We keep being asked by feed, fertiliser and cement packers for something that takes filled sacks off their backs. I'd like us to build a single-column rotary bag palletizer, sold as a line with the conveyors that bring the sacks to it and flatten them on the way. Count on about 120 lines a year. It's a middle-of-the-market machine: solid, but buyers will compare prices.

The sacks are woven plastic, dusty and a bit porous. A typical 25 kg one is 600 x 370 mm and about 106 mm thick once flattened, and the machine has to handle 50 kg. They leave the bagging line at 530 mm above the floor. They go five to a layer on 1200 x 1000 x 150 mm pallets, to 1.5 m high with the pallet. I want 300 sacks an hour over two shifts, each landing within 10 mm or so of its taught place. Halls are low, so stay under 3.4 m. Nothing that turns with the column may leave a circle of 2.3 m radius around it. The whole line should weigh under 1.5 tonnes. Sites give us 400 V three-phase with 7.5 kW to spare, and air at 6 bar. A power cut must not let the arm sink or a sack fall, and people will be walking near the infeed, so think about stopping it.

We're a general machine builder: welding, sheet metal, machining, painting and fitting in house. The usual outside firms do castings, forgings, gears, extrusions, mouldings and heat treatment, and we buy motors, bearings and pneumatics from catalogues. The customer's installer supplies the control cabinet and the fence.

## Design

**What the sacks and the pallet ask for**

300 sacks an hour is 12 s each. The bottom layer is the slowest. The arm drops 0.76 m to the conveyor and 1.05 m to the pallet, and returns each time, so it lifts over 3.6 m in all. Five interlocked sacks a layer put the sack centres between 791 and 1,398 mm from the column's axis. I estimate 133 kg for carriage and arm, 20 kg for the trolley, 30 kg for the gripper and 50 kg for the sack.

**Column, arm and lift**

1. *A fixed arm with a trolley inside it.* The other way is to slide the whole arm through the carriage. That moves about 210 kg instead of 100 kg, and at short reach the arm's tail stands out 1,050 mm behind the carriage. The trolley runs from 550 to 1,600 mm radius. The open gripper's corner is about 465 mm from the wrist, so the swept circle is 2.07 m.

2. *One-piece column.* The headroom makes a telescope unnecessary. The column is a 250 x 300 x 10 mm S355 tube. Full load tilts the carriage with about 2.2 kN m. At the top of the stroke this turns the column by 2.2e6 x 1,963 / (210,000 x 103e6) = 0.0002 rad, or 0.3 mm at full reach, with the service windows left out of the count.

3. *Chains, not a screw.* A 32 mm ball screw of 20 mm lead and 2 m free length whirls at about 1,330 rpm, which is 0.44 m/s. The lifting alone would take 8.2 s, and slewing, reaching and gripping need another 4.8 s. That is over 12 s. A thicker or steeper screw would keep up, but a counterweight would still need chains of its own. Two 12B chains on 15-tooth sprockets give 2,000 / 10 rpm x 2π x 45.8 mm = 0.96 m/s.

4. *A counterweight inside the tube.* It weighs 150 kg, mostly steel slabs. The motor then holds (233 - 150) x 9.81 = 814 N of its 2,800 N. Without the weight it would hold 2,290 N, four fifths of its rating, before it moves anything. The top shaft sits 100 mm ahead of the column's centre, so one run of chain falls in front of the column and the other inside it.

5. *Equalisers.* At the carriage and at the counterweight the two chains end on a rocking beam, so both pull alike. If one chain breaks, the beam tilts 4° onto a stop and the other carries 2.3 kN at rest, or 3.5 kN when starting upward, against its 29 kN.

6. *Carriage.* Four size 30 blocks stand 300 mm apart in height: 2.2 kN m / 0.3 m / 2 = 3.7 kN each at rest, and 5.5 kN when starting upward. Slewing adds 2.4 kN m / 0.18 m / 2 = 6.7 kN to the load at rest, so the most in the cycle is 10.4 kN, against 38.7 kN. The rails lie on welded pads that are milled afterwards, which takes out the bow of the tube. Between its two blocks each rail has a spring-applied clamp that closes when the air is vented. The top shaft and each equaliser's pivot screw are single, and without the clamps a break could drop the arm on someone changing a pallet. The two clamps hold 2 x 1.8 = 3.6 kN, against 233 x 9.81 = 2.3 kN. The installer's fence must keep its gates locked until they have closed.

7. *Arm.* Two 70 x 70 x 6 mm S355 beams carry 1.1 kN m each at the root, or 40 MPa at rest and 60 MPa when starting upward, without counting the webs welded on top. Weld fatigue here and at the tines isn't shown and must be worked out before release.

**Turning and reaching**

| Axis | Needs | Has |
|---|---|---|
| Slew | about 2.4 kN m to turn 110° in 1.5 s with 50 kg at full reach (estimate) | 2.8 kN m peak; the reducer allows 600 x 5 = 3 kN m |
| Lift | 814 N to hold, 814 N + 383 kg x 5 m/s² = 2,730 N to start upward | 2,800 N rated, 5,000 N peak; brake 20 N m x 10 / 0.0458 m = 4.4 kN |
| Reach | 100 kg x 5 m/s² = 500 N | 500 N rated, 1,200 N peak |
| Wrist | 4.2 kg m² of sack and gripper x 5 rad/s² = 21 N m (estimate) | 70 N m rated, from a reducer of 118 N m |

8. *Slewing ring with outside teeth.* Its open bore lets cables and air rise through the axis. A loose 1.08 m turn of the loom in the base keeps the twist to about 155° a metre. Dowels fix the mesh. Tooth play of 0.3 mm at 250 mm radius is 1.9 mm at full reach.

9. *Hollow wrist.* A rotary union and slip ring take air and signals down the middle, so nothing winds up below.

**Holding a soft, porous sack**

10. *Tines under the sack.* Suction leaks through woven cloth. Squeezing the sides at a friction of 0.3 needs 490 / 0.6 = 820 N on each side before any acceleration, and a soft sack gives way. Twelve 14 mm stainless tines swing in underneath instead.

11. *Tines at the roller pitch.* Both are at 114.3 mm. The gap between rollers is 64.3 mm, which leaves 25 mm on each side of a tine.

12. *Jaw force.* With the arm starting upward at 5 m/s², sack and presser push each jaw open with (370 + 241) N x 0.114 m = 70 N m. The 50 mm cylinder gives at least 100 N m. A tine is loaded most at its lower bar, 180 mm from the tip: 102 N x 180 mm / 269 mm³ = 68 MPa.

**Bringing the sacks flat**

13. A belt conveyor at 0.39 m/s feeds driven rollers at 0.49 m/s, which draws the sacks apart. Over the rollers a swinging 168 mm drum leaves 104 mm and can rise over a lump.

**Dust, stopping and power cuts**

14. Bellows cover the lift rails and sheet covers close the arm, except for the slot underneath in which the wrist travels. A pump oils the lift chains, and the guide blocks have wipers and grease nipples. Slew, lift and reach have spring-applied brakes. Check valves keep the jaws shut without power. Stop buttons stand toward both ends of the belt conveyor, on both sides of it, because someone on one side can't reach those on the other.

**Making 120 a year**

- Plate parts: laser-cut, then drilled in jigs; the 50 mm counterweight slabs are flame-cut. At this volume, casting patterns for base and column don't earn their keep.
- Column, beams and legs: sawn hollow section, welded. Seats that locate something are ground or milled after welding.
- Covers, guards and conveyor sides: laser-cut and folded.
- Shafts and spindles: turned. Pinion: hobbed and induction hardened.
- Trolley, wrist and most gripper plates: aluminium, because every kilogram there is carried by three axes.
- Tines and their bars: stainless, because they rub on sacks all day.
- Painted parts: powder coated, with seats and threads masked.
- Bought: servos, reducers, slewing ring, rails, rail clamps, bearing units, chains, belts, pneumatics, bellows and cable chains.

**Putting it together**

1. Fit the connectors to the welded base, then bolt on the slewing ring, turntable and slew drive.
2. Bolt down the column and screw on the clips for the upper lift switch's lead, as a rail clamp covers one of them later; fit rails, blocks, rail clamps (held open with air), buffers and switches.
3. Lower the counterweight into the tube with its chains linked on. Fit the head plate with shaft, gearbox and motor, then the idlers.
4. Fit the carriage, close the chains on it and draw the idlers down.
5. Dowel and bolt on the arm; add trolley, reach drive, cable chains, covers and bellows.
6. Hang the gripper.
7. Build the conveyors and set the rollers between the tines.

For service, two windows in the column's front reach the idlers and the counterweight's chain links. Hatches in the gear skirt reach the slewing teeth.

**Check against the brief**

- 300 sacks an hour: about 9.4 s for the bottom layer, or 380 an hour, by calculation; to be tested. Pallet changes come on top: twelve layers leave 60 x (12 - 9.4) = 156 s for each. Ask the buyer whether the packing line can pause meanwhile; if not, a longer infeed must hold the sacks.
- 50 kg: drives and jaws carry it by the sums above, but weld fatigue is open; a proof load is to be tested. Jaws and flattener are drawn for the 25 kg sack, so the buyer must give the larger one's size.
- Stack of 1.5 m: met. At the top of the stroke the opening tines sweep down to 1,678 mm.
- Sacks and pallet: met; every sack centre is within the reach.
- Infeed at 530 mm: met; the belt's top is at 533 mm and the feet adjust.
- Within 10 mm: to be tested. Play in the slewing teeth takes 1.9 mm; the reducers' play must be added, and the sack also falls.
- Height under 3.4 m: met, 3,018 mm.
- Circle of 2.3 m: met, 2.07 m.
- Under 1.5 t: met on an estimate of 1,250 kg.
- 7.5 kW: to be tested. The motors add up to 7.05 kW at their shafts, without losses, but lift and slew don't run together in the cycle. Air at 6 bar: to be tested, as the rail clamps need 5.5 bar to stay open while the jaws draw air. From the 400 V supply the cabinet must also make 230 V for reach and wrist, by a neutral or a transformer.
- Power cut: brakes, rail clamps and check valves are provided; to be tested.
- Stopping for people near the infeed: four buttons are provided, two on each side of the belt conveyor. The safety circuit sits in the installer's cabinet; to be tested.
- Two shifts in dust: to be tested.
- Price: not costed.

Weak spots, all still open:

- A sack drops at least 37 mm when the tines open, and 66 mm onto the bare pallet. Beside sacks already laid the jaws must open above them, so it falls 37 + 106 = 143 mm. The buyer must say whether sacks may fall so far; if not, another kind of gripper is needed, as tines that swing out sideways must clear the sacks beside them.
- Near the column only the controller keeps the gripper square to the arm and clear of it. Switches must be added that keep the trolley out of there unless the wrist is square, and keep the wrist from turning while the trolley is there.
- The chains are doubled, but the top shaft and each equaliser's pivot screw are single. While the air is on, the rail clamps are open, and if one of these parts breaks then, the arm falls inside the fence. Whoever changes a pallet relies on the clamps, so their hold and the time they take to close must be tested before release, and the fatigue of shaft and screws worked out.

design.py (build123d, millimetres) builds the pieces and their assembly, and ends with product, the parts list, where each made piece names the folder of its shop programs. Its other words: bodies: what moves as one, the first standing still; joins: how the copies of a body hold; joints: a tree, each at 0 in the pose drawn; stops: copies that meet at the end of a range; loops: pins that close a linkage; couples: gears, screws, belts and cables; cables: drawn only; order: each copy with the way it comes from, and how far; show: about six seconds of the product at work; stands: false if it is held, hung or bolted down; mounted: what a wall, door or bench holds; slings: cloth or cord fast to two bodies; yearly: how many are made in a year; spec: the ratings, loads, sizes and flows of such a product; drives: what moves each axis; tools: tool points with their payload. Part 1 of 7:

FILE: design.py
"""Single-column rotary bag palletizer with its belt conveyor, flattener and pick-up conveyor."""

import math
from contextlib import contextmanager
from functools import cache

from build123d import *


# The slew axis is z. The arm points to -x, over the conveyors; the near side is -y.
UP, DOWN, NEAR, FAR, FRONT, BACK = (0, 0, 1), (0, 0, -1), (0, -1, 0), (0, 1, 0), (-1, 0, 0), (1, 0, 0)
SIDES = ((-1, "near"), (1, "far"))
CENTRE = [(0, 0)]


def both(size):
    return (-size, size)


def grid(xs, ys):
    return [(x, y) for x in xs for y in ys]


def square(spacing):
    return grid(both(spacing / 2), both(spacing / 2))


def row(first, pitch, count):
    return [first + pitch * k for k in range(count)]


def polar(radius, angle, about=(0, 0)):
    return (about[0] + radius * math.cos(math.radians(angle)), about[1] + radius * math.sin(math.radians(angle)))


def bolt_circle(diameter, count, start=0):
    return [polar(diameter / 2, start + 360 * k / count) for k in range(count)]


# ---- Threads and fits
PITCH = {4: 0.7, 5: 0.8, 6: 1, 8: 1.25, 10: 1.5, 12: 1.75, 14: 2, 16: 2}  # ISO metric coarse
TAP_DRILL = {4: 3.3, 5: 4.2, 6: 5, 8: 6.8, 10: 8.5, 12: 10.2, 14: 12, 16: 14}
CLEAR = {4: 4.5, 5: 5.5, 6: 6.6, 8: 9, 10: 11, 12: 13.5, 14: 15.5, 16: 17.5}  # ISO 273, medium
CAP_HEAD = {4: 7, 5: 8.5, 6: 10, 8: 13, 10: 16, 12: 18, 16: 24}  # ISO 4762
COUNTERBORE = {5: (10, 5.5), 6: (11, 7), 8: (15, 8.5), 12: (20, 13)}  # diameter, depth
BUTTON_HEAD = {5: (9.5, 2.75), 6: (10.5, 3.3), 8: (14, 4.4)}  # ISO 7380
HEXAGON = {4: (7, 2.8, 3.2), 6: (10, 4, 5.2), 8: (13, 5.3, 6.8), 10: (16, 6.4, 8.4), 12: (18, 7.5, 10.8), 14: (21, 8.8, 12.8), 16: (24, 10, 14.8)}  # across flats, head, nut
CLINCH = {4: (5.4, 7.9, 2), 6: (8.7, 11, 4)}  # self-clinching nuts: hole, body, height
KEYS = {11: (4, 1.8), 14: (5, 2.3), 19: (6, 2.8), 20: (6, 2.8), 24: (8, 3.3), 28: (8, 3.3), 30: (8, 3.3), 40: (12, 3.3)}  # DIN 6885: width, depth in the hub
KEY_SEAT, KEY_HEIGHT = {6: 3.5, 8: 4}, {6: 6, 8: 7}  # DIN 6885: depth in the shaft, and in all
WASHER = {4: (4.3, 9, 0.8), 8: (8.4, 16, 1.6), 10: (10.5, 20, 2), 12: (13, 24, 2.5), 14: (15, 28, 2.5)}  # ISO 7089
SLIP, RUN, PRESS = 0.02, 0.06, 0.08  # on the shaft's diameter
LEAD_IN = 0.5
DOWEL_D, DOWEL_L = 8, 40  # m6 pins in H7 holes
CRUSH_SLEEVE, SLEEVE_HOLE = (14, 2.5), 14.2  # round an M8 bolt that passes through a hollow section

# ---- Motors, by their catalogue faces
SERVO_130 = dict(frame=130, body=163, cap=45, pilot=110, circle=145, screw=8, flange=12, shaft=24, out=50, plugs=(73, 175))
SERVO_80 = dict(frame=80, body=105, cap=27, pilot=70, circle=90, screw=5, flange=8, shaft=19, out=35, plugs=(60, 115))
SERVO_60 = dict(frame=60, body=85, cap=25, pilot=50, circle=70, screw=4, flange=8, shaft=14, out=30, plugs=(62, 95))
IEC_63 = dict(frame=120, body=150, cap=40, pilot=95, circle=115, screw=8, flange=10, shaft=11, out=23)  # flange B5
IEC_FLANGE_D, TERMINAL_BOX = 140, 102
HUB_WALLS, HUB_SET_BACK = 16, 7  # of a gearbox's hollow input shaft

# ---- Base and slew axis
SLEW_RANGE = 165
BASE_D, BASE_T, BASE_BORE = 780, 20, 300
ANCHOR_D, ANCHORS = 18, bolt_circle(710, 10, 18)
DRUM_D, DRUM_WALL, DRUM_H = 426, 10, 195
RIB_T, RIB_ANGLES, RIB_FOOT, RIB_WAIST = 12, row(10, 40, 9), 107, (62, 95)
SEAT_D, SEAT_BORE, SEAT_T = 486, 390, 24.5  # ground from 25 mm plate
SEAT_Z = BASE_T + DRUM_H
RING_Z, RING_H, RING_STEP, RACE_D, RING_BORE = SEAT_Z + SEAT_T, 56, 10, 400, 310
OUTER_CIRCLE, INNER_CIRCLE, KEY_WAY_D, ACCESS_D, GREASE_WAY_D = 455, 355, 12, 20, 26
OUTER_BOLTS, INNER_BOLTS = bolt_circle(OUTER_CIRCLE, 12, 15), bolt_circle(INNER_CIRCLE, 10)
OUTER_DOWELS, INNER_DOWELS = bolt_circle(OUTER_CIRCLE, 2), bolt_circle(INNER_CIRCLE, 2, 54)
GREASE_PORTS = [polar(INNER_CIRCLE / 2, angle) for angle in both(15)]
MODULE, RING_TEETH, PINION_TEETH, BACKLASH = 5, 100, 20, 0.15
PINION_X, PINION_W, PINION_BORE, PINION_DROP = MODULE * (RING_TEETH + PINION_TEETH) / 2, 50, 40, 33
CAP_D, CAP_T = 56, 6
TABLE_Z, TABLE_T, TABLE_R, TAIL_R, CABLE_BORE = RING_Z + RING_H, 24.5, 285, 100, 140
TOOLING_HOLES = grid((-60,), both(240)) + grid((215,), both(130))  # M10, for the fixture and for lifting eyes
SKIRT_T, SKIRT_H, SKIRT_INSET = 2, 70, 10
HATCH, HATCH_WINDOW, HATCH_SCREWS = (140, 60), (100, 40), grid(both(61), (0,))
STOP_ANGLE, STOP_R, STOP_H, STOP_T, STOP_RIB = 72, 360, 150, 25, (70, 95, 20)
SLEW_BUFFER, SLEW_STUD_L, SLEW_OVERRUN = (100, 50), 55, 1.5  # at 90 degrees a second, with 50 kg at full reach, the arm brings 520 J
STRIKER_ANGLE, STRIKER_R, STRIKER_W, STRIKER_H = STOP_ANGLE + 180, 365, 100, 160  # beside the column, where the tines never come
STRIKER_NOSE = [(230, 140), (420, 55)]  # radius, half width
POST_W, POST_T, POST_H, SLEW_SWITCH_Z, LIMIT_R, HOME_R = 25, 12, 110, 93, 312, 342
SOCKET_ANGLE, SOCKET_R, SOCKET_PLATE_H, SOCKET_PLATE_T, LID_T, LID_SCREWS = 110, 248, 130, 8, 3, grid(both(40), (0,))
POWER_SOCKET = dict(at=(-18, 28), window=(64, 34), screws=grid(both(41.5), both(16)), contacts=grid(row(-20, 8, 6), row(-8, 8, 3)))  # heavy-duty connector, size 10B
SIGNAL_SOCKET = dict(at=(0, 78), window=(84, 34), screws=grid(both(51.5), both(16)), contacts=grid(row(-33, 6, 12), row(-11, 4.4, 6)))  # size 16B
AIR_INLET, G14, G14_PITCH = (41, 44), 13.16, 1.337  # G1/4
DRUM_PORT_D, DRUM_PORT_Z, EARTH_STUD = 100, 62, (-62, 115)
LOOM_D, LOOM_BORE, CLEAT_R, CLEAT, CLEAT_SCREWS = 62, 70, 182, (20, 110, 8), grid((0,), both(47))
LOOM_R, LOOM_ENTRY, LOOM_RISE, LOOM_TURN = 124, 55, 50, 305  # the loom's loose turn in the drum, and its bends into it and up from it

# ---- Column
COLUMN_X, COLUMN_Y, COLUMN_L = 125, 150, 2435  # half depth, half width, length
COLUMN_WALL = 10
FOOT_Z, FOOT_T, FOOT_HALF, FOOT_CORNER, FRONT_X = TABLE_Z + TABLE_T, 19.5, 205, 45, -212
FOOT_BOLTS = grid((-130, 0, 130), both(182)) + grid(both(168), both(80))
GUSSET, GUSSET_X = (50, 130, 12), 90
COLUMN_Z = FOOT_Z + FOOT_T
COLUMN_TOP = COLUMN_Z + COLUMN_L
EAR_W, EAR_T, EAR_BOLTS_X = 36, 10, (-3, 93)
HEAD_X, HEAD_Y, HEAD_T = (FRONT_X, 128), (-210, COLUMN_Y + EAR_W), 15
HEAD_TOP = COLUMN_TOP + HEAD_T
HEAD_BOLTS = grid(EAR_BOLTS_X, both(COLUMN_Y + EAR_W / 2))
LUG_X, LUG_Z, LUG = -38, 2108, (90, 56, 12)  # lifting lugs: length, reach, thickness
SPARE_HOLES, SPARE_D = [(-46, 2684), (-46, 2726)], 11
DUCT_SCREW_X, DUCT_SCREWS_Z = 88, row(785, 560, 4)
DUCT_Z, DUCT_X, DUCT_W, DUCT_T = (700, 2600), (51, 100), 95, 3
TIE_SLOTS = grid((-100, -60), (2575,))
REAR_PORTS_Z, REAR_PORT_Y, PORT_D, COLUMN_EARTH = (640, 1290, 2690), -80, 40, (30, 470)
GROMMET_T, GROMMET_LIP = 1.5, 3
OILER_Y, OILER_Z, OILER_SCREWS = -30, 940, grid(both(56), (205,))
OILER = (92, 100, 50, 135, 225)  # width, depth, and the tops of base, tank and head
REGULATOR_Y, REGULATOR_Z, REGULATOR_SCREWS = 20, 1308, grid(both(28), (32,))
DUMP_Z, DUMP = 800, (120, 44, 42)

# ---- Lift axis
LIFT_STROKE, LIFT_OVERRUN, LIFT_TRIP = (-1050, 450), 65, 5  # from 0.95 m/s the drive stops in 53 of the 60 between switch and buffer
LIFT_RANGE = (LIFT_STROKE[0] - LIFT_OVERRUN, LIFT_STROKE[1] + LIFT_OVERRUN)
LIFT_RAIL = dict(width=28, height=26, length=2080, pitch=80, screw=8, head=14, sink=12)  # profile rail 30
LIFT_BLOCK = dict(width=60, height=42, length=97, steel=70, gap=6, screw=8, deep=10, holes=square(40))
RAIL_CLAMP = dict(width=60, height=42, length=126.5, screw=8, deep=10, holes=grid(both(30), both(20)))  # as narrow as the blocks, so it passes whatever they pass
CLAMP_PORT = (10, 8, 45, 34)  # fittings on both sides: diameter, length, and their place up from the middle and out from the rail's seat
LIFT_RAIL_Y, LIFT_RAIL_Z = 90, 512
LIFT_PAD = dict(width=40, stock=10, seat=6, shoulder=6)  # flat bar, milled after welding
SHAFT_X = -100
LIFT_WORM = dict(centres=75, half=86, top=119, width=112, face=122, bore=28, hub=45, proud=4, motor=SERVO_130, ratio=10)  # size 075
SHAFT_Z, WORM_Y, WORM_FEET = HEAD_TOP + LIFT_WORM["half"], -150, grid(both(60), both(45))
SHAFT_D, SHAFT_Y = 30, (-210, -90, 92)  # near end, shoulder, far end
TOP_BLOCK = dict(bore=30, height=42.9, length=165, width=48, bolts=121, slot=(17, 4), foot=17, boss=82.2, body=31)  # UCP206
TOP_BEARING_Y, RISER_W, SHIM_T = 67, 45, 1
RISER_H, TOP_BLOCK_BOLTS = LIFT_WORM["half"] - TOP_BLOCK["height"] - SHIM_T, grid(both(TOP_BLOCK["bolts"] / 2), (0,))
LIFT_CHAIN = dict(pitch=19.05, roller=12.07, pin=5.72, inner=11.68, link=15.75, outer=19.3, plate=16.1, tooth=11.1, teeth=15, links=270)  # ISO 606 12B-1
CHAIN_Y, SPROCKET_HUB, SPROCKET_L = 30, 69, 35
SHAFT_KEYS = [(WORM_Y, 80, LIFT_WORM["bore"]), (0, 63, SHAFT_D)]  # middle, length, seat
HEAD_WINDOW, HOOD = (140, 86), (140, 84, 150, 22, 1.5)  # hood: length, width, height, feet, sheet
HOOD_SCREWS, BRUSH_Z, BRUSH, BRUSH_STEM = grid(both(83), both(25)), 20, (80, 16, 16), 16
IDLER_WINDOW, WINDOW_R, IDLER_W, IDLER_AXLE_D, IDLER_COLLAR_D, SLEEVE_D = (120, 136), 12, 28, 20, 26, 27
FORK_T, FORK_H, FORK_Y, FORK_SCREW_Y, FORK_SCREW_PITCH = 6, 86, 106, 92, 36
IDLER_SLACK, IDLER_TAKE_UP = 3, 25  # at 19.05 of take-up a pair of links comes out
DRAW_LUG, DRAW_X, DRAW_Y, DRAW_STUD_L, DRAW_STUD_IN = (24, 22, 10), -144, 69, 100, 10
ANCHOR_T, ANCHOR_R, ANCHOR_HOLE = 15, 9, 5.8  # an eye for a 12B-1 connecting link
EQUALISER, EQUALISER_R, EQUALISER_TILT = (110, 50, 15), 5, 4  # makes up 4 mm between the two chains
PIVOT_D, PIVOT_FLANGE, PIVOT_FLOAT = 28, (36, 7.5), 1.5  # an equaliser of the thickest EN 10029 plate, coated, still rocks
STOP_BAR, STOP_L, STOP_HOLE = 30, 65, 50
BUFFER_D, BUFFER_H, BUFFER_STUD = 30, 20, 18
SWITCH, SWITCH_HOLES, LIFT_SWITCH_Y = (40, 12, 26), grid(both(7), (0,)), both(51)
BELLOWS_Y, BELLOWS_DEPTH, PLEAT, CLOTH, LOWER_FOLDS, UPPER_FOLDS = 140, 85, 14, 0.8, 64, 75
END_FRAME_Y, END_FRAME_T, BELLOWS_SCREWS = 156, 1.5, grid((-202,), both(148))

# ---- Counterweight
SLAB_X, SLAB_Y, SLAB_T, SLABS = (-108, 32), 130, 50, 10
SHOE_T, YOKE_T, SHOE_PLAY = 20, 15, 3  # an EN 10219 tube at its smallest leaves 1.6 of that play
TIE_RODS, TIE_ROD_L = grid((-80, 4), both(98)), 605
CHAIN_WAY_D, YOKE_NOTCH, HANGER = 28, 90, (80, 22, 20)
WEIGHT_H = SLABS * SLAB_T + 2 * (SHOE_T + YOKE_T)

# ---- Carriage and arm
ARM_Z, ARM_H, ARM_Y = 1718, 270, 170
PLATE_T = 19.5  # ground from 20 mm plate
CARRIAGE_X = -COLUMN_X - LIFT_PAD["seat"] - LIFT_BLOCK["height"]  # the plate's back
ROOT_X = CARRIAGE_X - 2 * PLATE_T  # the root plate's front
BLOCKS_Z, CARRIAGE_Z = (-15, 285), (-50, 320)  # above the arm's underside; 2.2 kNm of tilt put 3.7 kN on each block
RAIL_CLAMP_Z = (BLOCKS_Z[0] + BLOCKS_Z[1]) / 2
CARRIAGE_Y = 120  # the plate's ends run inside the bellows
ROOT_BOLTS, ROOT_DOWELS = grid(both(143), row(110, 40, 4)), [(143, 254), (-143, 86)]
CHEEK_X, CHEEK_T, CHEEK_SCREWS_Z = (-220, -130), 3, row(90, 40, 5)
BEAM, BEAM_WALL, BEAM_L = 70, 6, 1651
BEAM_X = ROOT_X + PLATE_T  # the beams pass through the root plate
TIP_X, TIP_T, TIP_H = BEAM_X - BEAM_L, 10, 170
WEB_Y, WEB_T, WEB_L, WEB_H = 154, 6, 1540, (170, 75)
WEB_HOLES = [(200 + 170 * k, 100 - 9 * k) for k in range(1, 7)]  # from the root, diameter
SHELF_L, SHELF_T, SHELF_Z = 140, 10, ARM_Z + 60
COVER_T, COVER_CHAMFER, NOSE_L, NOSE_LOW, NOSE_HIGH = 1.5, 22, 105, 112, 170  # heights above the beams
BRIDGE_X, BRIDGE_T, COVER_SCREWS_Y, NOSE_SCREW_Z = ROOT_X - 13, 10, both(110), 20
TRIM_X, TRIM_SLOT, TRIM_SCREWS_X, TRIM_SCREW_Z = -225, 66, row(-378, -180, 8), 16
BEAM_PORT, BEAM_PORT_D = (-352, -132), 36

# ---- Reach axis
REACH_RADII, REACH_TRIP, REACH_OVERRUN = (550, 1600), 3, 5
REACH_RANGE = (REACH_RADII[0] - REACH_OVERRUN, REACH_RADII[1] + REACH_OVERRUN)  # up to the shock absorbers; rails and cables have room for their stroke too
ABSORBER = dict(thread=25, pitch=1.5, stroke=25, cap=10, seat=45, length=125)  # at 1.2 m/s, with 50 kg, the trolley brings 70 J
ABSORBER_Y, ABSORBER_H, ABSORBER_BLOCK = -45, 46, (20, 40, 64)
REACH_RAIL = dict(width=20, height=17.5, length=1320, pitch=60, screw=5, head=9.5, sink=8.5)  # profile rail 20
REACH_BLOCK = dict(width=44, height=30, length=77.5, steel=50.5, gap=4.6, screw=5, deep=8, holes=grid(both(18), both(16)))
REACH_RAIL_X, REACH_RAIL_Y = -1730, 122
REACH_PAD = dict(width=25, stock=8, seat=4.5, shoulder=5)  # flat bar, milled after welding
REACH_BELT = dict(pitch=8, width=30, back=1.55, land=0.69, tooth=3.2, rim=4, teeth=32, links=404)  # HTD 8M
PULLEY_X, PULLEY_HUB, BELT_Y, SADDLE_T = -290, (44, 10), 105, 5
BRACKET_Y, BRACKET_T, BRACKET_FOOT, BRACKET_SCREW_Y = 80, 8, 62, 34
DRIVE_BRACKET_SCREWS, IDLER_BRACKET_SCREWS = grid(both(50), (BRACKET_SCREW_Y,)), grid((-24, 16), (BRACKET_SCREW_Y,))
IDLER_BRACKET_X, IDLER_SLOT_W = (-54, 34), 8.4  # two close slots in line, ISO 273 fine, guide the tensioner along the belt
BELT_SLACK, BELT_TAKE_UP, TENSION_LUG, TENSION_H = 18, 6, (20, 30, 25), 15  # the belt passes a flange with the pulley 12 further in
CLAMP, CLAMP_T, CLAMP_SCREWS = (64, 58), 10, grid(both(20), both(22))
TROLLEY_X, TROLLEY_Y, TROLLEY_T, TROLLEY_BLOCKS = (-95, 175), 148, 15, grid(both(55), both(REACH_RAIL_Y))
TROLLEY_Z = ARM_Z + BEAM + REACH_PAD["seat"] + REACH_BLOCK["height"]
TROLLEY_TOP = TROLLEY_Z + TROLLEY_T
TROLLEY_PORT, TROLLEY_PORT_D, TROLLEY_TAIL = (125, -76), 32, (-102, 62)

# ---- Wrist axis
WRIST_X, WRIST_RANGE = -958, 180
WAVE = dict(flange=147, thick=11, body=115, depth=32.5, out=25, output=97, input=54, top=39.5, bore=36, ratio=80)  # hollow strain wave unit 32
WAVE_BOLTS, OUTPUT_BOLTS, INPUT_BOLTS = bolt_circle(132, 12, 15), bolt_circle(72, 12), bolt_circle(45, 6)
WRIST_BELT = dict(pitch=5, width=15, back=1.17, land=0.57, tooth=1.9, rim=3, teeth=40, links=90)  # HTD 5M
STOOL, STOOL_CHANNEL, STOOL_TRAVEL, STOOL_SCREWS = (66, 110, 20), (66, 12), 4, grid(both(20), both(44))
SPINDLE_D, SPINDLE_BORE, SPINDLE_FLOOR, SPIGOT, SPINDLE_BOLTS = 120, 90, 10, 3, bolt_circle(105, 6)
LINER_D, LINER_BORE, LINER_L, LINER_SEAT = 34, 26, 114, 34.1
UNION = dict(hub=46, socket=12, floor=4, body=40, top=48, spindle=20, screws=grid((0,), both(10)))  # rotary union with slip ring
STAY_X, STAY_W, STAY_T, STAY_SCREWS = (-94, -70, 12), 32, 1.5, grid((-84,), both(9))
FLANGE_Z, FLANGE_D, FLANGE_RIM, FLANGE_BODY_D, FLANGE_H = 1712, 265, 12, 240, 44
FLANGE_POCKET, FLANGE_BORE = 170, 76

# ---- Gripper
POST_X, POST_PLATE, POST_SCREWS_Y = 98, (110, 115, 12), both(32)  # the two plates that hang from the flange
DECK_X, DECK_Y, DECK_T = 130, 240, 10
DECK_TOP = FLANGE_Z - FLANGE_H - POST_PLATE[1]
JAW_BLOCK = dict(bore=20, height=33.3, length=127, width=38, bolts=95, slot=(13, 5), foot=14, boss=63.4, body=26)  # UCP204
JAW_Y, JAW_BEARING_X, JAW_SWING = 175, 110, 45
JAW_Z = DECK_TOP - DECK_T - JAW_BLOCK["height"]
JAW_SHAFT_D, JAW_FLATS, SWING_X, SWING_T = 20, 14, 144, 16
CYLINDER_X, CYLINDER_L, STROKE = 57, 317, 75  # pin to pin
ROD_CLEVIS = dict(pin=16, gap=16, width=32, clip=(12, 23, 1.3))  # ISO 8140; DIN 6799 clip: groove, outside, thickness
REAR_CLEVIS = dict(pin=12, gap=32.3, width=60, clip=(9, 18.5, 1.1))  # ISO 15552 MP2 for bore 50, its gap 32 H14
CYLINDER = dict(bore=50, rod=20, side=65, rear=27, cap=33, body=106)  # ISO 15552
FITTING_H = 16
LEVER_T, LEVER_L = 15, STROKE / 2 / math.sin(math.radians(JAW_SWING / 2))
LEVER_PIN = polar(LEVER_L, 90 - JAW_SWING / 2)  # from the near jaw's pivot: y, z
CYLINDER_FOOT_W, CYLINDER_FOOT_Y, FOOT_SCREWS_Y = 32, (-13, 27), (-3, 17)  # the foot that the rear clevis straddles
ROLLER_PITCH = 114.3  # nine pitches of 08B chain; the tines have the same
TINES_X, TINE_D, TINE_R = row(-2.5 * ROLLER_PITCH, ROLLER_PITCH, 6), 14, 28
KNEE, TINE_LEAN, TINE_LEGS = (-175, -95), 25, (92, 85, 110)  # from the pivot; shank, shin, foot
BAR, BAR_H, BAR_WALL, BAR_L, BARS_UP = 25, 20, 2, 600, (28, 78)
TINE_COLLAR = (20, 2.5, 10)  # tube: diameter, wall, length
PRESSER, PRESSER_T, PRESSER_Z, PRESSER_STROKE = (400, 200, 26), 4, 1446, 125  # fully out it is 50 above the tines
FACING, FACING_Y, FACING_RIB = (24, 5), 80, (8, 4, 2)  # width, thickness; ribs: pitch, groove, depth
PRESSER_DROP, PRESSER_SEAT, PRESSER_WINDOW, PRESSER_SPACERS = 45, (96, 156), (52, 192), grid(both(38), both(40))
PRESSER_CYLINDER, PRESSER_SCREWS, PRESSER_ROD_OUT = (47, PRESSER_STROKE + 44), square(32.5), 7  # ISO 21287, bore 32
GUIDES, GUIDE_D, GUIDE_L, BUSH_D, STEM_D = grid((0,), both(62)), 12, 200, 14, 16
VALVE, VALVE_Z, VALVE_SCREWS = (70, 44, 32), 38, grid(both(15), (0,))
PORT_PITCH, PORT_ROWS, PUSH_IN = 16, (8, 24), (13, 8)  # the valves' fittings

# ---- Planetary reducers, by their catalogue faces
SLEW_GEAR = dict(body=130, length=170, flange=184, thick=14, pilot=130, bolts=bolt_circle(164, 4), screw=10, shaft=40, centre=12, collar=PINION_DROP, out=82, motor=SERVO_130, ratio=20)
REACH_GEAR = dict(body=80, length=90, flange=116, thick=8, pilot=60, bolts=bolt_circle(102, 4), screw=6, shaft=20, centre=6, collar=14, out=62, motor=SERVO_80, ratio=10)

# ---- Cable chains
LINK_PITCH, LINK_SWING, LINK_PLAY, LINK_PAD = 40, 45, 2.5, 2  # a link bends one way; the sag of a straight run stands as play the other way
LIFT_CARRIER = dict(height=36, width=72, wall=7, pin=13, bend=7, fixed=11, moving=15)  # links in the bend and in the two runs
ARM_CARRIER = dict(height=22, width=52, wall=6, pin=8, bend=4, fixed=6, moving=9)
CARRIER_X, CARRIER_Y, CARRIER_Z = -8, -214, 1080  # the middle of the hanging bend
BOX_X, BOX_Z, BOX_DEPTH, BOX_WALL, BOX_PLATE_T = (44, 104), (1530, 1636), 100, 2, 5
BOX_PORT, BOX_SCREWS = (77, 1606), grid((36,), row(1545, 38, 3))
ELBOW_X, ELBOW_Z, ELBOW_W, ELBOW_T, ELBOW_BACK_T = (TRIM_X, -120, -76), (1674, 1722, 1780), 83, 2, 5
ELBOW_SCREWS = grid((-235,), (1738, 1766))
TRAY_X, TRAY_Z, TRAY_W, TRAY_T = (-1620, -400), TROLLEY_TOP + 8, 70, 4
TRAY_SCREWS_X, TRAY_SCREW_Z = row(-490, -340, 4), 14
ARM_CARRIER_Y, MAST_X, MAST_W, MAST_T, MAST_Y = -114, 70, 40, 3, -80
MAST_SCREWS = grid((MAST_X - 10, MAST_X + 10), (-61,))
LANE, BEND_DIAMETERS = 8.5, 3.2  # cables side by side, and in bends

# ---- Clips on the limit switches' leads
LEAD_CLIP = dict(lead=4, band=1.2, width=10, hole=4.4, reach=10, corner=4)  # nylon P-clip for M4
CLIP_PITCH, CLIP_INSET = 300, 30  # the most between two clips, and from a bend to the first
LIFT_LEAD_Z, REACH_LEAD_H, LEAD_ENTRY = (570, 2430), 64, 15  # the run on the column, the height over the reach pulley's axis, the straight way into a switch

# ---- Belt conveyor
BELT_X, DRUM_X, DRUM_Z = -3431, 1013, 479  # the middle, and the drums from it
BELT_W, BELT_T, BELT_DRUM = 500, 3, (102, 4, 520)  # tube: diameter, wall, length
CROWN_D, CROWN_L = 100.6, 130  # the drums' ends taper, and so centre the belt
AXLE_D, DISC_T, AXLE_END = 20, 10, 34
CHANNEL_X, CHANNEL_Y, CHANNEL_Z, CHANNEL_FLANGE, FRAME_T = 932, 270, (424, 530), 40, 4
CHANNEL_HOLES, CHANNEL_HOLE_Z = row(-633.75, 84.5, 16), 22
BED_T, BED_FLANGE = 2, 40
TAKE_UP_X, TAKE_UP_T, TAKE_UP_SCREWS = 763, 10, grid((800, 872), (-28,))
JACK_X, JACK_Y, JACK_LUG = 715, 291, (34, 60, 12)
UNIT = dict(side=86, bolts=square(64), oval=grid(both(45), (0,)), flange=12, hub=25.5, middle=15)  # UCF204 and UCFL204
INSERTS = {20: (28.2, 12.7, 18.3), 30: (39.7, 15.9, 22.2)}  # inner ring: outside, short end, long end
BELT_LEGS_X, BELT_LEG_Y, BRACE_Z = (-774, 816), 288, 230
LEG, LEG_WALL, LEG_PLATE, LEG_SCREWS_X, PLUG_T = 40, 3, (110, 5), both(42), 12
BELT_LEG_Z, ROLLER_LEG_Z = 98, 72
LEG_TAB, LEG_BOLT_DROP = (50, 64, 4), 46
STATIONS_X, STATION_Y = (-4060, -2760), 296  # stop buttons at both ends of the belt and on both sides, outside the arm's sweep
CONVEYOR_WORM = dict(centres=50, half=60, top=84, width=86, face=80, bore=20, hub=36, proud=0, motor=IEC_63)  # size 050
CONVEYOR_RATIOS = {"Belt": 20, "Roller": 7.5}  # 0.39 and 0.49 m/s: the rollers draw each bag away from the next
WORM_FACE = bolt_circle(85, 4, 45)
TORQUE_ARM_L, TORQUE_ARM_T, TORQUE_ARM_Y, GEAR_PAD_T = 112, 6, 318, 20
GEAR_PAD_SCREWS, DRIVE_KEY_L = grid(both(28), (-108, -86)), 50
CHAIN_SLACK, CHAIN_TAKE_UP, STUB_COLLAR_D, DRIVE_HUB_L = 2, 16, 26, 25  # at 12.7 of take-up a pair of links comes out

# ---- Pick-up conveyor
ROLLERS_X, ROLLER_Z = row(-2314.5, ROLLER_PITCH, 16), 509
ROLLER_D, ROLLER_WALL, ROLLER_Y, ROLLER_AXLE_D = 50, 1.5, (-340, 335), 15
ROLLER_SEAT_D, ROLLER_SEAT_L = 47.5, 21
SIDE_Y, SIDE_Z, NEAR_SIDE_X, FAR_SIDE_X = (-350, 390), 340, (-2362, -470), (-2350, -470)
TOOTH_TOP, NOTCH_Z, NOTCH_W, SIDE_FLANGE = 540, 463, 58, 48
GUARD_TOP, GUARD_W = 548, 42
COMB_Y, COMB_T, COMB_FLOOR, COMB_NOTCH, COMB_SCREWS_X, COMB_SCREW_Y, COMB_SCREW_Z = 346, 2, 468, 40, ROLLERS_X[::5], 360, 479  # chain guards
CASE_CAP_T, COMB_END, COMB_HOLE = 3, 1, 5  # the upper guard has wide holes, under washers
STRIP, STRIPS_X, STRIP_Y, STRIP_SCREWS, HOLD_DOWN_T, RETURN_RAIL_T = (900, 30), (-1868, -964), 366, grid((-400, 0, 400), (9,)), 4, 10  # chain guides
TIES_X, TIE, TIE_Z, TIE_SCREWS = (-2270, -1455, -643, -524), (15, 40), 370, grid((0,), both(10))
ROLLER_LEGS_X, LEG_INSET = (-2176, -723), 26
ROLLER_CHAIN = dict(pitch=12.7, roller=8.51, pin=4.45, inner=7.75, outer=14.5, plate=11.8, tooth=7.2, teeth=12, links=294)  # ISO 606 08B-1
ROLLER_CHAIN_Y, ROLLER_HUB = 360, 35
END_STOP_X, END_STOP_TOP, END_STOP_Y, END_STOP_T, END_STOP_SCREWS = -570, 600, 200, 6, grid(both(150), (0,))
EYES, EYE_T, EYE_FOOT_Z, EYE_SCREWS, EYE_D = [(-1596, 652), (-684, 566)], 4, 519, grid(both(22), (11,)), 18
EYE_HALF, EYE_KNEE, EYE_LEAN = 36, 40, 5  # the tall one looks down over the guide
JUNCTION, CASE_SCREWS, FRAME_EARTH = (-880, 430), grid(both(48), (0,)), (-1050, 366)
JUNCTION_BOX, STATION_BOX, PLUG, PLUG_AT = (82, 120, 58), (68, 68, 53), (72, 73, 43), (-260, 420)
TRUNK_D, TRUNK_LOOP_X = 22, -1055

# ---- Side guides
GUIDE_Y, GUIDE_Z, GUIDE_H, GUIDE_FLANGE, GUIDE_T, FLARE = 205, 590, 80, 22, 2, 12
BELT_GUIDE = dict(knee=-3950, length=1305, flare=212, posts=(-3929, -2933))
ROLLER_GUIDE = dict(knee=-2191, length=840, flare=160, posts=(-1903, -1450))
GUIDE_POST, GUIDE_ROD_D, GUIDE_RODS = 30, 16, (140, 210)
ROD_FLANGE, ROD_FLANGE_SCREWS = (24, 62, 4), grid((0,), both(21))
BELT_POST_TOP, ROLLER_POST_Z = 610, (420, 640)

# ---- Flattener
PIVOT_X, PIVOT_Z = (ROLLERS_X[2] + ROLLERS_X[3]) / 2, 777
UPRIGHT_W, UPRIGHT_T, UPRIGHT_TOP, UPRIGHT_BOLT_Z, PORTAL, PORTAL_WALL = 142, 6, 897, 365, 70, 3
SWING_L, SWING_ANGLE, SWING_Y, SWING_PLATE_T, SWING_LIFT = 246, 13, 175, 10, 8
PRESS_DRUM = (168, 4, 280)  # tube: diameter, wall, length
CROSSBAR, CROSSBAR_AT, HEIGHT_SCREW_L = 25, 102, 280
SCREW_PLATE, SCREW_PLATE_BOLTS, SUPPORT_SCREWS = (156, 60, 8), grid((-14,), both(15)), grid(both(24), (0,))

# ---- Pallet and bags
PALLET, PALLET_AT = (1200, 1000, 150), (60, -1050)  # at the inner bags the open jaws clear conveyor and turntable
FORK_WAY, STRAPS_X = (290, 88, 68), (-490, -90, 90, 490)  # width, height, middle
DRAINS_X, DRAIN_D = row(-115, 46, 6), 14
BAG, LAYERS, STACK_X, BAG_GAP = (600, 370, 106), 8, 38, 10
BAG_END = [(0, 1, 1), (35, 0.96, 0.93), (65, 0.86, 0.7)]  # toward the folded end: distance, share of width and of height

# ---- Sizes that follow from the drives
LIFT_R = LIFT_CHAIN["pitch"] / 2 / math.sin(math.pi / LIFT_CHAIN["teeth"])
REACH_R = REACH_BELT["pitch"] * REACH_BELT["teeth"] / 2 / math.pi


def centres(drive):
    """The distance between the two equal wheels of a chain or toothed belt."""
    return drive["pitch"] * (drive["links"] - drive["teeth"]) / 2


IDLER_Z = SHAFT_Z - centres(LIFT_CHAIN)
WINDOWS_Z = (IDLER_Z - 13, COLUMN_TOP - 95)  # to reach the idlers, the counterweight's connecting links and the gearbox's inner screw
PULLEY_Z = TROLLEY_TOP + SADDLE_T + REACH_BELT["back"] + REACH_R
TIP_PULLEY_X = PULLEY_X - centres(REACH_BELT)
WRIST_MOTOR_X = centres(WRIST_BELT)
ROLLER_DRIVE_X = ROLLERS_X[0] + centres(ROLLER_CHAIN)
FORK_SCREWS = grid(both(FORK_SCREW_Y), [IDLER_Z + (IDLER_SLACK - IDLER_TAKE_UP) / 2 + z for z in both(FORK_SCREW_PITCH / 2)])
CARRIAGE_LINK, WEIGHT_LINK = 54.5, 66  # the anchors' middles, in pitches below the top shaft
CARRIAGE_PIVOT_Z, WEIGHT_PIVOT_Z = (SHAFT_Z - link * LIFT_CHAIN["pitch"] for link in (CARRIAGE_LINK, WEIGHT_LINK))
CHAIN_OUT = SHAFT_X - LIFT_R - CARRIAGE_X
EQUALISER_ROOM = polar(EQUALISER[0] / 2 - EQUALISER_R, EQUALISER_TILT)[1] + polar(EQUALISER[1] / 2 - EQUALISER_R, EQUALISER_TILT)[0] + EQUALISER_R  # from its pivot down to its stop
WEIGHT_Z = WEIGHT_PIVOT_Z - EQUALISER_ROOM - WEIGHT_H
LIFT_ENDS = [ARM_Z + z + travel for z, travel in zip(CARRIAGE_Z, LIFT_RANGE)]
LIFT_SWITCHES_Z = [ARM_Z + z + travel + way * (LIFT_BLOCK["steel"] / 2 + LIFT_TRIP) for z, travel, way in zip(BLOCKS_Z, LIFT_STROKE, (-1, 1))]  # each sees the side of a block
TROLLEY_ENDS = (TROLLEY_X[0] - REACH_RANGE[1], TROLLEY_X[1] - REACH_RANGE[0])
REACH_SWITCHES_X = (TROLLEY_X[0] - REACH_RADII[1] - REACH_TRIP, REACH_TRIP - TROLLEY_X[0] - REACH_RADII[0])  # each sees an edge of the trolley's wide part
REACH_SWITCH_Z = TROLLEY_TOP + 9
LEAD_H = LEAD_CLIP["lead"] / 2 + LEAD_CLIP["band"]  # of a clipped lead's middle over its face
LIFT_LEAD = [(-COLUMN_X - LEAD_H, LIFT_SWITCH_Y[1], z) for z in LIFT_LEAD_Z]
REACH_LEADS = [[(BEAM_PORT[0] + LANE, WEB_Y - LEAD_H, PULLEY_Z + REACH_LEAD_H - LANE * k), (x, WEB_Y - LEAD_H, REACH_SWITCH_Z + SWITCH[1] / 2 + LEAD_ENTRY)] for k, x in enumerate(REACH_SWITCHES_X)]


# ======== Features that many pieces share

CUT = Mode.SUBTRACT


def face_at(origin, normal=UP, x_dir=None):
    """A work plane. Seen from the near side or the back, its y is up."""
    return Plane(origin, x_dir or (FAR if normal[0] else BACK), normal)


def rect(x0, x1, y0, y1, radius=0, mode=Mode.ADD):
    with Locations(((x0 + x1) / 2, (y0 + y1) / 2)):
        if radius:
            RectangleRounded(abs(x1 - x0), abs(y1 - y0), radius, mode=mode)
        else:
            Rectangle(abs(x1 - x0), abs(y1 - y0), mode=mode)


def outline(*corners, mode=Mode.ADD):
    Polygon(*corners, align=None, mode=mode)


def holes(diameter, points=CENTRE, mode=CUT):
    with Locations(*points):
        Circle(diameter / 2, mode=mode)


def slots(width, travel, points, angle=0, mode=CUT):
    with Locations(*points):
        SlotCenterToCenter(travel, width, rotation=angle, mode=mode)


def take_up_slots(width, back, forth, points):
    slots(width, back + forth, shifted(points, (forth - back) / 2), mode=Mode.ADD)


def link_outline(r0, r1, length):
    """Two circles on the x axis, joined by their tangents."""
    angle = math.degrees(math.acos((r0 - r1) / length))
    a, b = polar(r0, angle), polar(r1, angle, (length, 0))
    with BuildLine() as edge:
        ThreePointArc(a, (-r0, 0), (a[0], -a[1]))
        Line((a[0], -a[1]), (b[0], -b[1]))
        ThreePointArc((b[0], -b[1]), (length + r1, 0), b)
        Line(b, a)
    make_face(edge.edges())


def folded(corners, thickness, radius=None):
    """The section of a bent sheet. The corners lie on one face, and the metal is to the left of them."""
    points, radius = [Vector(c) for c in corners], radius or thickness
    ways = [(b - a).normalized() for a, b in zip(points, points[1:])]
    lefts = [Vector(-w.Y, w.X) for w in ways]
    with BuildLine() as section:
        for depth in (0, thickness):
            last = points[0] + lefts[0] * depth
            for corner, way, before, after in zip(points[1:], ways, lefts, lefts[1:]):
                reach = radius + thickness if before.cross(after).Z > 0 else -radius
                centre = corner - way * abs(reach) * math.tan(math.radians(before.get_angle(after) / 2)) + before * reach
                arc = [centre - side * (reach - depth) for side in (before, (before + after).normalized(), after)]
                Line(last, arc[0])
                ThreePointArc(*arc)
                last = arc[2]
            Line(last, points[-1] + lefts[-1] * depth)
        for end in (0, -1):
            Line(points[end], points[end] + lefts[end] * thickness)
    make_face(section.edges())


def hollow_section(width, height, wall):
    """Cold-formed tube, EN 10219."""
    RectangleRounded(width, height, 2 * wall)
    RectangleRounded(width - 2 * wall, height - 2 * wall, wall, mode=CUT)


def block(x0, x1, y0, y1, z0, z1, mode=Mode.ADD):
    with Locations(((x0 + x1) / 2, (y0 + y1) / 2, (z0 + z1) / 2)):
        Box(abs(x1 - x0), abs(y1 - y0), abs(z1 - z0), mode=mode)


def boss(diameter, z0, z1, points=CENTRE, plane=Plane.XY, mode=Mode.ADD):
    with Locations(*[plane.location * Pos(x, y, (z0 + z1) / 2) for x, y in points]):
        Cylinder(diameter / 2, abs(z1 - z0), mode=mode)


def bore(diameter, z0, z1, points=CENTRE, plane=Plane.XY):
    boss(diameter, z0, z1, points, plane, CUT)


def counterbored(size, top, points):
    diameter, depth = COUNTERBORE[size]
    with Locations(*[(x, y, top) for x, y in points]):
        CounterBoreHole(CLEAR[size] / 2, diameter / 2, depth)


def tapped(size, depth, plane, points=CENTRE):
    """Blind threads, drilled three pitches deeper."""
    bore(size, -depth, 0, points, plane)
    bore(TAP_DRILL[size], -depth - 3 * PITCH[size], -depth, points, plane)


def turned(*profile, mode=Mode.ADD):
    """A body of revolution about z, from corners given as (diameter, z)."""
    with BuildSketch(Plane.XZ) as section:
        outline(*[(diameter / 2, z) for diameter, z in profile])
    revolve(section.sketch, Axis.Z, mode=mode)


def shaft_profile(diameter, length):
    return [(diameter - 2 * LEAD_IN, 0), (diameter, LEAD_IN), (diameter, length - LEAD_IN), (diameter - 2 * LEAD_IN, length)]


def collared_profile(diameter, length, collar, start, end):
    ends = shaft_profile(diameter, length)
    return [*ends[:2], (diameter, start), *shifted(shaft_profile(collar, end - start), 0, start), (diameter, end), *ends[2:]]


def plain_shaft(diameter, length):
    turned((0, 0), *shaft_profile(diameter, length), (0, length))


def key_seat(diameter, middle, length):
    width = KEYS[diameter][0]
    with BuildSketch(face_at((diameter / 2 - KEY_SEAT[width], 0, middle), BACK)) as seat:
        SlotOverall(length, width, rotation=90)
    extrude(seat.sketch, width, mode=CUT)


def keyed_bore(diameter, z0, z1):
    width, depth = KEYS[diameter]
    bore(diameter, z0, z1)
    block(0, diameter / 2 + depth, *both(width / 2), z0, z1, CUT)


def keyed_end(diameter, z0, z1):
    """The shaft end of a motor or reducer, with the key that it is sold with."""
    width, depth = KEYS[diameter]
    boss(diameter - SLIP, z0, z1)
    block(0, diameter / 2 + depth - 0.3, *both((width - SLIP) / 2), z0 + 2, z1 - 4)


def gear_outline(teeth, phase=0):
    """Involute teeth of 20 degrees, with the root that the round tip of the hob leaves."""
    pitch_r, pressure, nose = MODULE * teeth / 2, math.radians(20), 0.25 * MODULE
    base, tip, depth, half = pitch_r * math.cos(pressure), pitch_r + MODULE, 1.25 * MODULE - nose, (math.pi * MODULE / 2 - BACKLASH) / 2
    flank = []  # radius, angle
    for k in range(5):
        roll = depth / math.tan(pressure) * (k / 4) ** 1.5
        reach = 1 + nose / math.hypot(roll, depth)
        turn = (half + depth * math.tan(pressure) + nose / math.cos(pressure) + roll) / pitch_r
        flank.append((math.hypot(roll * reach, pitch_r - depth * reach), math.degrees(turn - math.atan2(roll * reach, pitch_r - depth * reach))))
    for r in [flank[-1][0] + (tip - flank[-1][0]) * (k / 5) ** 1.2 for k in range(1, 6)]:
        flank.append((r, math.degrees(half / pitch_r + math.tan(pressure) - pressure - math.tan(math.acos(base / r)) + math.acos(base / r))))
    (root, at_root), (_, at_tip) = flank[0], flank[-1]
    with BuildLine() as edge:
        for side in (-1, 1):
            Spline(*[polar(r, side * angle) for r, angle in flank])
        ThreePointArc(polar(tip, -at_tip), (tip, 0), polar(tip, at_tip))
        ThreePointArc(polar(root, at_root), polar(root, 180 / teeth), polar(root, 360 / teeth - at_root))
    make_face([curve.rotate(Axis.Z, angle) for angle in row(phase, 360 / teeth, teeth) for curve in edge.edges()])


def shifted(points, dx=0, dy=0):
    return [(x + dx, y + dy) for x, y in points]


def rail_holes(rail):
    return row(rail["pitch"] / 2, rail["pitch"], rail["length"] // rail["pitch"])


def clips_along(start, end, out):
    """The places of the clips on a straight run of a lead; the face under it looks out."""
    run = Vector(end) - Vector(start)
    length = run.length - 2 * CLIP_INSET
    spans = math.ceil(length / CLIP_PITCH)
    return [Plane(start, run, out).location * Pos(along, LEAD_CLIP["reach"], -LEAD_H) for along in row(CLIP_INSET, length / spans, spans + 1)]


LIFT_CLIPS, REACH_CLIPS = clips_along(*LIFT_LEAD, FRONT), [place for lead in REACH_LEADS for place in clips_along(*lead, NEAR)]


def carrier_radius(carrier):
    return LINK_PITCH / 2 / math.sin(math.pi / 2 / carrier["bend"])


def carrier_screws(carrier):
    return both(carrier["width"] / 2 - carrier["wall"] / 2)


LIFT_FIXED_Z = CARRIER_Z + LINK_PITCH * (LIFT_CARRIER["fixed"] + 0.5)  # the screws of the chains' end links
LIFT_MOVING_Z = CARRIER_Z + LINK_PITCH * (LIFT_CARRIER["moving"] + 0.5)
ARM_BEND_X = WRIST_X + MAST_X - LINK_PITCH * (ARM_CARRIER["moving"] + 0.5)
ARM_BEND_Z = TRAY_Z + LINK_PAD + ARM_CARRIER["height"] / 2 + carrier_radius(ARM_CARRIER)
ARM_FIXED_X = ARM_BEND_X + LINK_PITCH * (ARM_CARRIER["fixed"] + 0.5)
MAST_H = 2 * ARM_BEND_Z - TRAY_Z - TROLLEY_TOP


# ======== Base

@cache
def make_base_plate():
    with BuildPart() as plate:
        with BuildSketch():
            Circle(BASE_D / 2)
            holes(BASE_BORE)
            holes(ANCHOR_D, ANCHORS)
            with PolarLocations(CLEAT_R, 1, SOCKET_ANGLE):
                holes(6, CLEAT_SCREWS)
        extrude(amount=BASE_T)
    return plate.part


@cache
def make_base_drum():
    with BuildPart() as drum:
        with BuildSketch():
            Circle(DRUM_D / 2)
            holes(DRUM_D - 2 * DRUM_WALL)
        extrude(amount=DRUM_H)
        bore(DRUM_PORT_D, 0, DRUM_D, [(0, DRUM_PORT_Z)], Plane.YZ)
    return drum.part


@cache
def make_base_rib():
    with BuildPart() as rib:
        with BuildSketch():
            outline((0, 0), (RIB_FOOT, 0), (RIB_FOOT, RIB_T), RIB_WAIST, ((SEAT_D - DRUM_D) / 2 - 2, DRUM_H), (0, DRUM_H))
            chamfer(vertices().group_by(Axis.X)[0], RIB_T)  # clear of the drum's seams
        extrude(amount=RIB_T)
    return rib.part


@cache
def make_ring_seat():
    with BuildPart() as seat:
        with BuildSketch():
            Circle(SEAT_D / 2)
            holes(SEAT_BORE)
            holes(12, OUTER_BOLTS)
            holes(DOWEL_D, OUTER_DOWELS)
        extrude(amount=SEAT_T)
    return seat.part


@cache
def make_stop_post():
    """Backs a buffer with each face. The origin is on their axis."""
    radius = SLEW_BUFFER[0] / 2
    with BuildPart() as post:
        with BuildSketch():
            Circle(radius)
            outline((-radius, -STOP_H), (BASE_D / 2 - STOP_R - 6, -STOP_H), (radius, -radius), (radius, 0), (-radius, 0))
            holes(12)
        extrude(amount=STOP_T)
    return post.part


def gusset(reach, height, thickness):
    with BuildPart() as plate:
        with BuildSketch():
            outline((RIB_T, 0), (reach, 0), (reach, RIB_T), (RIB_T, height), (0, height), (0, RIB_T))
        extrude(amount=thickness)
    return plate.part


@cache
def make_stop_rib():
    return gusset(*STOP_RIB)


@cache
def make_switch_post():
    with BuildPart() as post:
        with BuildSketch():
            Rectangle(POST_T, POST_W)
        extrude(amount=POST_H)
        bore(4, *both(POST_T), SWITCH_HOLES, face_at((0, 0, SLEW_SWITCH_Z), BACK, UP))
    return post.part


def between_ribs(radius):
    """Half the clear width of a bay of the base."""
    half = math.pi / len(RIB_ANGLES)
    return radius * math.tan(half) - RIB_T / 2 / math.cos(half)


@cache
def make_socket_plate():
    """With two ribs, the drum and a lid it makes the terminal box."""
    with BuildPart() as plate:
        with BuildSketch():
            rect(*both(between_ribs(SOCKET_R)), 0, SOCKET_PLATE_H)
            for socket in (POWER_SOCKET, SIGNAL_SOCKET):
                with Locations(socket["at"]):
                    RectangleRounded(*socket["window"], 3, mode=CUT)
                    holes(4, socket["screws"])
            holes(G14, [AIR_INLET])
            holes(6, [EARTH_STUD])
        extrude(amount=SOCKET_PLATE_T)
        tapped(4, 10, face_at((0, SOCKET_PLATE_H, SOCKET_PLATE_T / 2), FAR), LID_SCREWS)
    return plate.part


@cache
def make_socket_lid():
    """The origin is over the middle of the socket plate; y points outward."""
    middle, play = SOCKET_R + SOCKET_PLATE_T / 2, 0.5
    side = [(between_ribs(min(radius, SOCKET_R)) - play, radius - middle) for radius in (CLEAT_R, SOCKET_R, SOCKET_R + SOCKET_PLATE_T + LID_T)]
    with BuildPart() as lid:
        with BuildSketch():
            outline(*side, *[(-x, y) for x, y in side[::-1]])
            holes(DRUM_D + 2 * play, [(0, -middle)])
            holes(CLEAR[4], LID_SCREWS)
        extrude(amount=LID_T)
    return lid.part


# ======== Turntable and column

@cache
def make_turntable():
    with BuildPart() as table:
        with BuildSketch():
            link_outline(TABLE_R, TAIL_R, PINION_X)
            with PolarLocations(0, 1, STRIKER_ANGLE):
                outline(*[(x, -y) for x, y in STRIKER_NOSE], *STRIKER_NOSE[::-1])
            holes(CABLE_BORE)
            holes(16, FOOT_BOLTS)
            holes(10, TOOLING_HOLES)
            holes(DOWEL_D, INNER_DOWELS)
            holes(6, GREASE_PORTS)
            holes(KEY_WAY_D, [(0, OUTER_CIRCLE / 2)])  # a key reaches the ring's outer bolts in turn
            with Locations((PINION_X, 0)):
                holes(SLEW_GEAR["pilot"])
                holes(SLEW_GEAR["screw"], SLEW_GEAR["bolts"])
        extrude(amount=TABLE_T)
        counterbored(12, TABLE_T, INNER_BOLTS)
    return table.part


SKIRT_ANGLE = math.degrees(math.acos((TABLE_R - TAIL_R) / PINION_X))
HATCH_FACE = face_at((*polar((TABLE_R + TAIL_R) / 2 - SKIRT_INSET, SKIRT_ANGLE, (PINION_X / 2, 0)), SKIRT_H / 2), (*polar(1, SKIRT_ANGLE), 0), (*polar(1, 90 + SKIRT_ANGLE), 0))

@cache
def make_gear_skirt():
    """The teeth are inspected and greased through its window."""
    with BuildPart() as skirt:
        with BuildSketch():
            link_outline(TABLE_R - SKIRT_INSET, TAIL_R - SKIRT_INSET, PINION_X)
            offset(amount=-SKIRT_T, mode=CUT)
            split(bisect_by=Plane.XZ, keep=Keep.BOTTOM)
        extrude(amount=SKIRT_H)
        with BuildSketch(HATCH_FACE):
            RectangleRounded(*HATCH_WINDOW, 6)
            holes(CLINCH[4][0], HATCH_SCREWS, Mode.ADD)
        extrude(amount=2 * SKIRT_T, both=True, mode=CUT)
    return skirt.part


@cache
def make_gear_hatch():
    with BuildPart() as hatch:
        with BuildSketch():
            RectangleRounded(*HATCH, 6)
            holes(CLEAR[4], HATCH_SCREWS)
        extrude(amount=SKIRT_T)
    return hatch.part


STOP_FACE, STRIKER_BEVEL = STOP_T / 2 + SLEW_BUFFER[1], 180 - SLEW_RANGE - SLEW_OVERRUN


def striker_half(x):
    bevel = math.radians(STRIKER_BEVEL)
    return (STRIKER_R + x) * math.tan(bevel) - STOP_FACE / math.cos(bevel)


@cache
def make_striker():
    """A wedge, so that each side meets its buffer flat."""
    side = [(x, striker_half(x)) for x in both(STRIKER_W / 2)]
    with BuildPart() as striker:
        with BuildSketch():
            outline(*[(x, -y) for x, y in side], *side[::-1])
        extrude(amount=STRIKER_H)
    return striker.part


@cache
def make_slew_pinion():
    with BuildPart() as pinion:
        with BuildSketch():
            gear_outline(PINION_TEETH)
            holes(PINION_BORE)
        extrude(amount=PINION_W)
        chamfer(edges().filter_by(GeomType.CIRCLE).filter_by(lambda e: e.is_closed), LEAD_IN)
        keyed_bore(PINION_BORE, 0, PINION_W)
    return pinion.part


@cache
def make_pinion_cap():
    with BuildPart() as cap:
        with BuildSketch():
            Circle(CAP_D / 2)
            holes(CLEAR[12])
        extrude(amount=CAP_T)
    return cap.part


@cache
def make_foot_flange():
    with BuildPart() as flange:
        with BuildSketch():
            rect(FRONT_X, FOOT_HALF, *both(FOOT_HALF))
            chamfer(vertices(), FOOT_CORNER)
            holes(LOOM_BORE)
            holes(ACCESS_D, INNER_BOLTS)  # key and grease gun reach the slewing ring with the column in place
            holes(GREASE_WAY_D, GREASE_PORTS)
            holes(CLEAR[16], FOOT_BOLTS)
        extrude(amount=FOOT_T)
        tapped(5, 10, face_at((0, 0, FOOT_T)), BELLOWS_SCREWS)
        tapped(8, DRAW_STUD_IN + 2, face_at((0, 0, FOOT_T)), grid((DRAW_X,), both(DRAW_Y)))
    return flange.part


REAR_SCREWS = shifted(OILER_SCREWS, OILER_Y, OILER_Z) + shifted(REGULATOR_SCREWS, REGULATOR_Y, REGULATOR_Z) + shifted(REGULATOR_SCREWS, REGULATOR_Y, DUMP_Z)


@cache
def make_column():
    front, rear, near = (face_at((x, y, -COLUMN_Z), way) for x, y, way in ((-COLUMN_X, 0, BACK), (COLUMN_X - COLUMN_WALL, 0, BACK), (0, COLUMN_WALL - COLUMN_Y, NEAR)))
    wall = (-1, COLUMN_WALL + 1)
    with BuildPart() as column:
        with BuildSketch():
            hollow_section(2 * COLUMN_X, 2 * COLUMN_Y, COLUMN_WALL)
        extrude(amount=COLUMN_L)
        with BuildSketch(front):
            with Locations(*grid((0,), WINDOWS_Z)):
                RectangleRounded(*IDLER_WINDOW, WINDOW_R)
        extrude(amount=COLUMN_WALL, mode=CUT)
        bore(8, *wall, shifted(grid(both(LIFT_RAIL_Y), rail_holes(LIFT_RAIL)), 0, LIFT_RAIL_Z), front)
        bore(8, *wall, FORK_SCREWS, front)
        bore(4, *wall, [(y, z + dz) for y, z in zip(LIFT_SWITCH_Y, LIFT_SWITCHES_Z) for dz, _ in SWITCH_HOLES], front)
        bore(4, *wall, [(clip.position.Y, clip.position.Z) for clip in LIFT_CLIPS], front)
        bore(PORT_D, *wall, grid((REAR_PORT_Y,), REAR_PORTS_Z), rear)
        bore(6, *wall, [*REAR_SCREWS, COLUMN_EARTH], rear)
        bore(SPARE_D, *wall, SPARE_HOLES, near)
        bore(CLEAR[6], *wall, grid((DUCT_SCREW_X,), DUCT_SCREWS_Z), near)
        bore(PORT_D, *wall, [BOX_PORT], near)
        bore(5, *wall, BOX_SCREWS, near)
    return column.part


def pad_edges(pad, rail):
    outer = rail["width"] / 2 + pad["shoulder"]
    return outer - pad["width"], outer


def rail_pad(pad, rail):
    """Its stock takes up the bow of the welded tube, and its shoulder aligns the rail. The origin is under the rail's middle."""
    half = rail["length"] / 2
    with BuildPart() as bar:
        with BuildSketch(Plane.YZ):
            rect(*pad_edges(pad, rail), 0, pad["stock"])
            rect(-pad["width"], rail["width"] / 2, pad["seat"], pad["stock"], mode=CUT)
        extrude(amount=half, both=True)
        bore(rail["screw"], 0, pad["seat"], shifted(grid(rail_holes(rail), (0,)), -half))
    return bar.part


@cache
def make_lift_rail_pad():
    return rail_pad(LIFT_PAD, LIFT_RAIL)


@cache
def make_gusset():
    return gusset(*GUSSET)


@cache
def make_head_ear():
    with BuildPart() as ear:
        with BuildSketch():
            RectangleRounded(2 * COLUMN_X, EAR_W, 3)
            holes(CLEAR[10], grid(EAR_BOLTS_X, (0,)))
        extrude(amount=EAR_T)
    return ear.part


@cache
def make_lifting_lug():
    length, reach, thickness = LUG
    with BuildPart() as lug:
        with BuildSketch():
            outline((0, -length / 2), (reach, -length / 4), (reach, length / 4), (0, length / 2))
            fillet(vertices().group_by(Axis.X)[-1], 20)
            holes(26, [(reach / 2, 0)])
        extrude(amount=thickness)
    return lug.part


@cache
def make_stop_block():
    with BuildPart() as stop:
        with BuildSketch():
            Rectangle(STOP_BAR, STOP_BAR)
        extrude(amount=STOP_L)
        bore(8, *both(STOP_BAR), [(0, STOP_HOLE)], Plane.YZ)
    return stop.part


@cache
def make_cable_shield():
    """Keeps the cables in the column's corner, clear of the counterweight."""
    wall, near = COLUMN_WALL - COLUMN_Y, face_at((0, 0, -DUCT_Z[0]), NEAR)
    with BuildPart() as shield:
        with BuildSketch():
            folded([(DUCT_X[0], wall + DUCT_W), (DUCT_X[0], wall), (DUCT_X[1], wall)], DUCT_T)
        extrude(amount=DUCT_Z[1] - DUCT_Z[0])
        with BuildSketch(near.offset(-wall)):  # the way to the chain box
            rect(DUCT_X[0] - 1, DUCT_X[1] + 1, BOX_PORT[1] - PORT_D, BOX_PORT[1] + PORT_D)
        extrude(amount=-4 * DUCT_T, mode=CUT)
        bore(CLINCH[6][0], 0, COLUMN_Y, grid((DUCT_SCREW_X,), DUCT_SCREWS_Z), near)
        with BuildSketch(face_at((DUCT_X[0], 0, -DUCT_Z[0]), BACK)):
            slots(5, 6, TIE_SLOTS, 90, Mode.ADD)  # a cable tie, in reach of the service window, carries the lift motor's leads; it is left out
        extrude(amount=DUCT_T, mode=CUT)
    return shield.part


@cache
def make_head_plate():
    with BuildPart() as plate:
        with BuildSketch():
            rect(*HEAD_X, *HEAD_Y, 6)
            holes(CLEAR[10], HEAD_BOLTS + shifted(WORM_FEET, SHAFT_X, WORM_Y))
            holes(5, BELLOWS_SCREWS)
            with Locations((SHAFT_X, 0)):
                RectangleRounded(*HEAD_WINDOW, 3, mode=CUT)
                holes(14, shifted(TOP_BLOCK_BOLTS, 0, TOP_BEARING_Y))
                holes(5, HOOD_SCREWS)
        extrude(amount=HEAD_T)
    return plate.part


def bearing_packing(height):
    with BuildPart() as packing:
        with BuildSketch():
            Rectangle(TOP_BLOCK["length"], RISER_W)
            holes(CLEAR[14], TOP_BLOCK_BOLTS)
        extrude(amount=height)
    return packing.part


@cache
def make_bearing_riser():
    return bearing_packing(RISER_H)


@cache
def make_bearing_shim():
    """Cut in steps of 0.1; the fitter takes the one that brings the bearing in line with the gearbox."""
    return bearing_packing(SHIM_T)


TOP_SHAFT_L, TOP_SHAFT_STEP = SHAFT_Y[2] - SHAFT_Y[0], SHAFT_Y[1] - SHAFT_Y[0]
TOP_SHAFT = [*shaft_profile(LIFT_WORM["bore"] - SLIP, 0)[:2], (LIFT_WORM["bore"] - SLIP, TOP_SHAFT_STEP), *shifted(shaft_profile(SHAFT_D - SLIP, TOP_SHAFT_L - TOP_SHAFT_STEP), 0, TOP_SHAFT_STEP)]


@cache
def make_top_shaft():
    with BuildPart() as shaft:
        turned((0, 0), *TOP_SHAFT, (0, TOP_SHAFT_L))
        for middle, length, diameter in SHAFT_KEYS:
            key_seat(diameter, middle - SHAFT_Y[0], length)
    return shaft.part


@cache
def make_sprocket_hood():
    length, width, height, foot, sheet = HOOD
    x = length / 2
    with BuildPart() as hood:
        with BuildSketch(Plane.XZ):
            folded([(-x - foot, 0), (-x, 0), (-x, height - 35), (35 - x, height), (x - 35, height), (x, height - 35), (x, 0), (x + foot, 0)], sheet)
        extrude(amount=width / 2, both=True)
        bore(CLEAR[5], 0, sheet, HOOD_SCREWS)
        bore(CLEAR[10], x, x + sheet, [(0, BRUSH_Z)], Plane.YZ)
    return hood.part


IDLER_HALF = CHAIN_Y + IDLER_W / 2
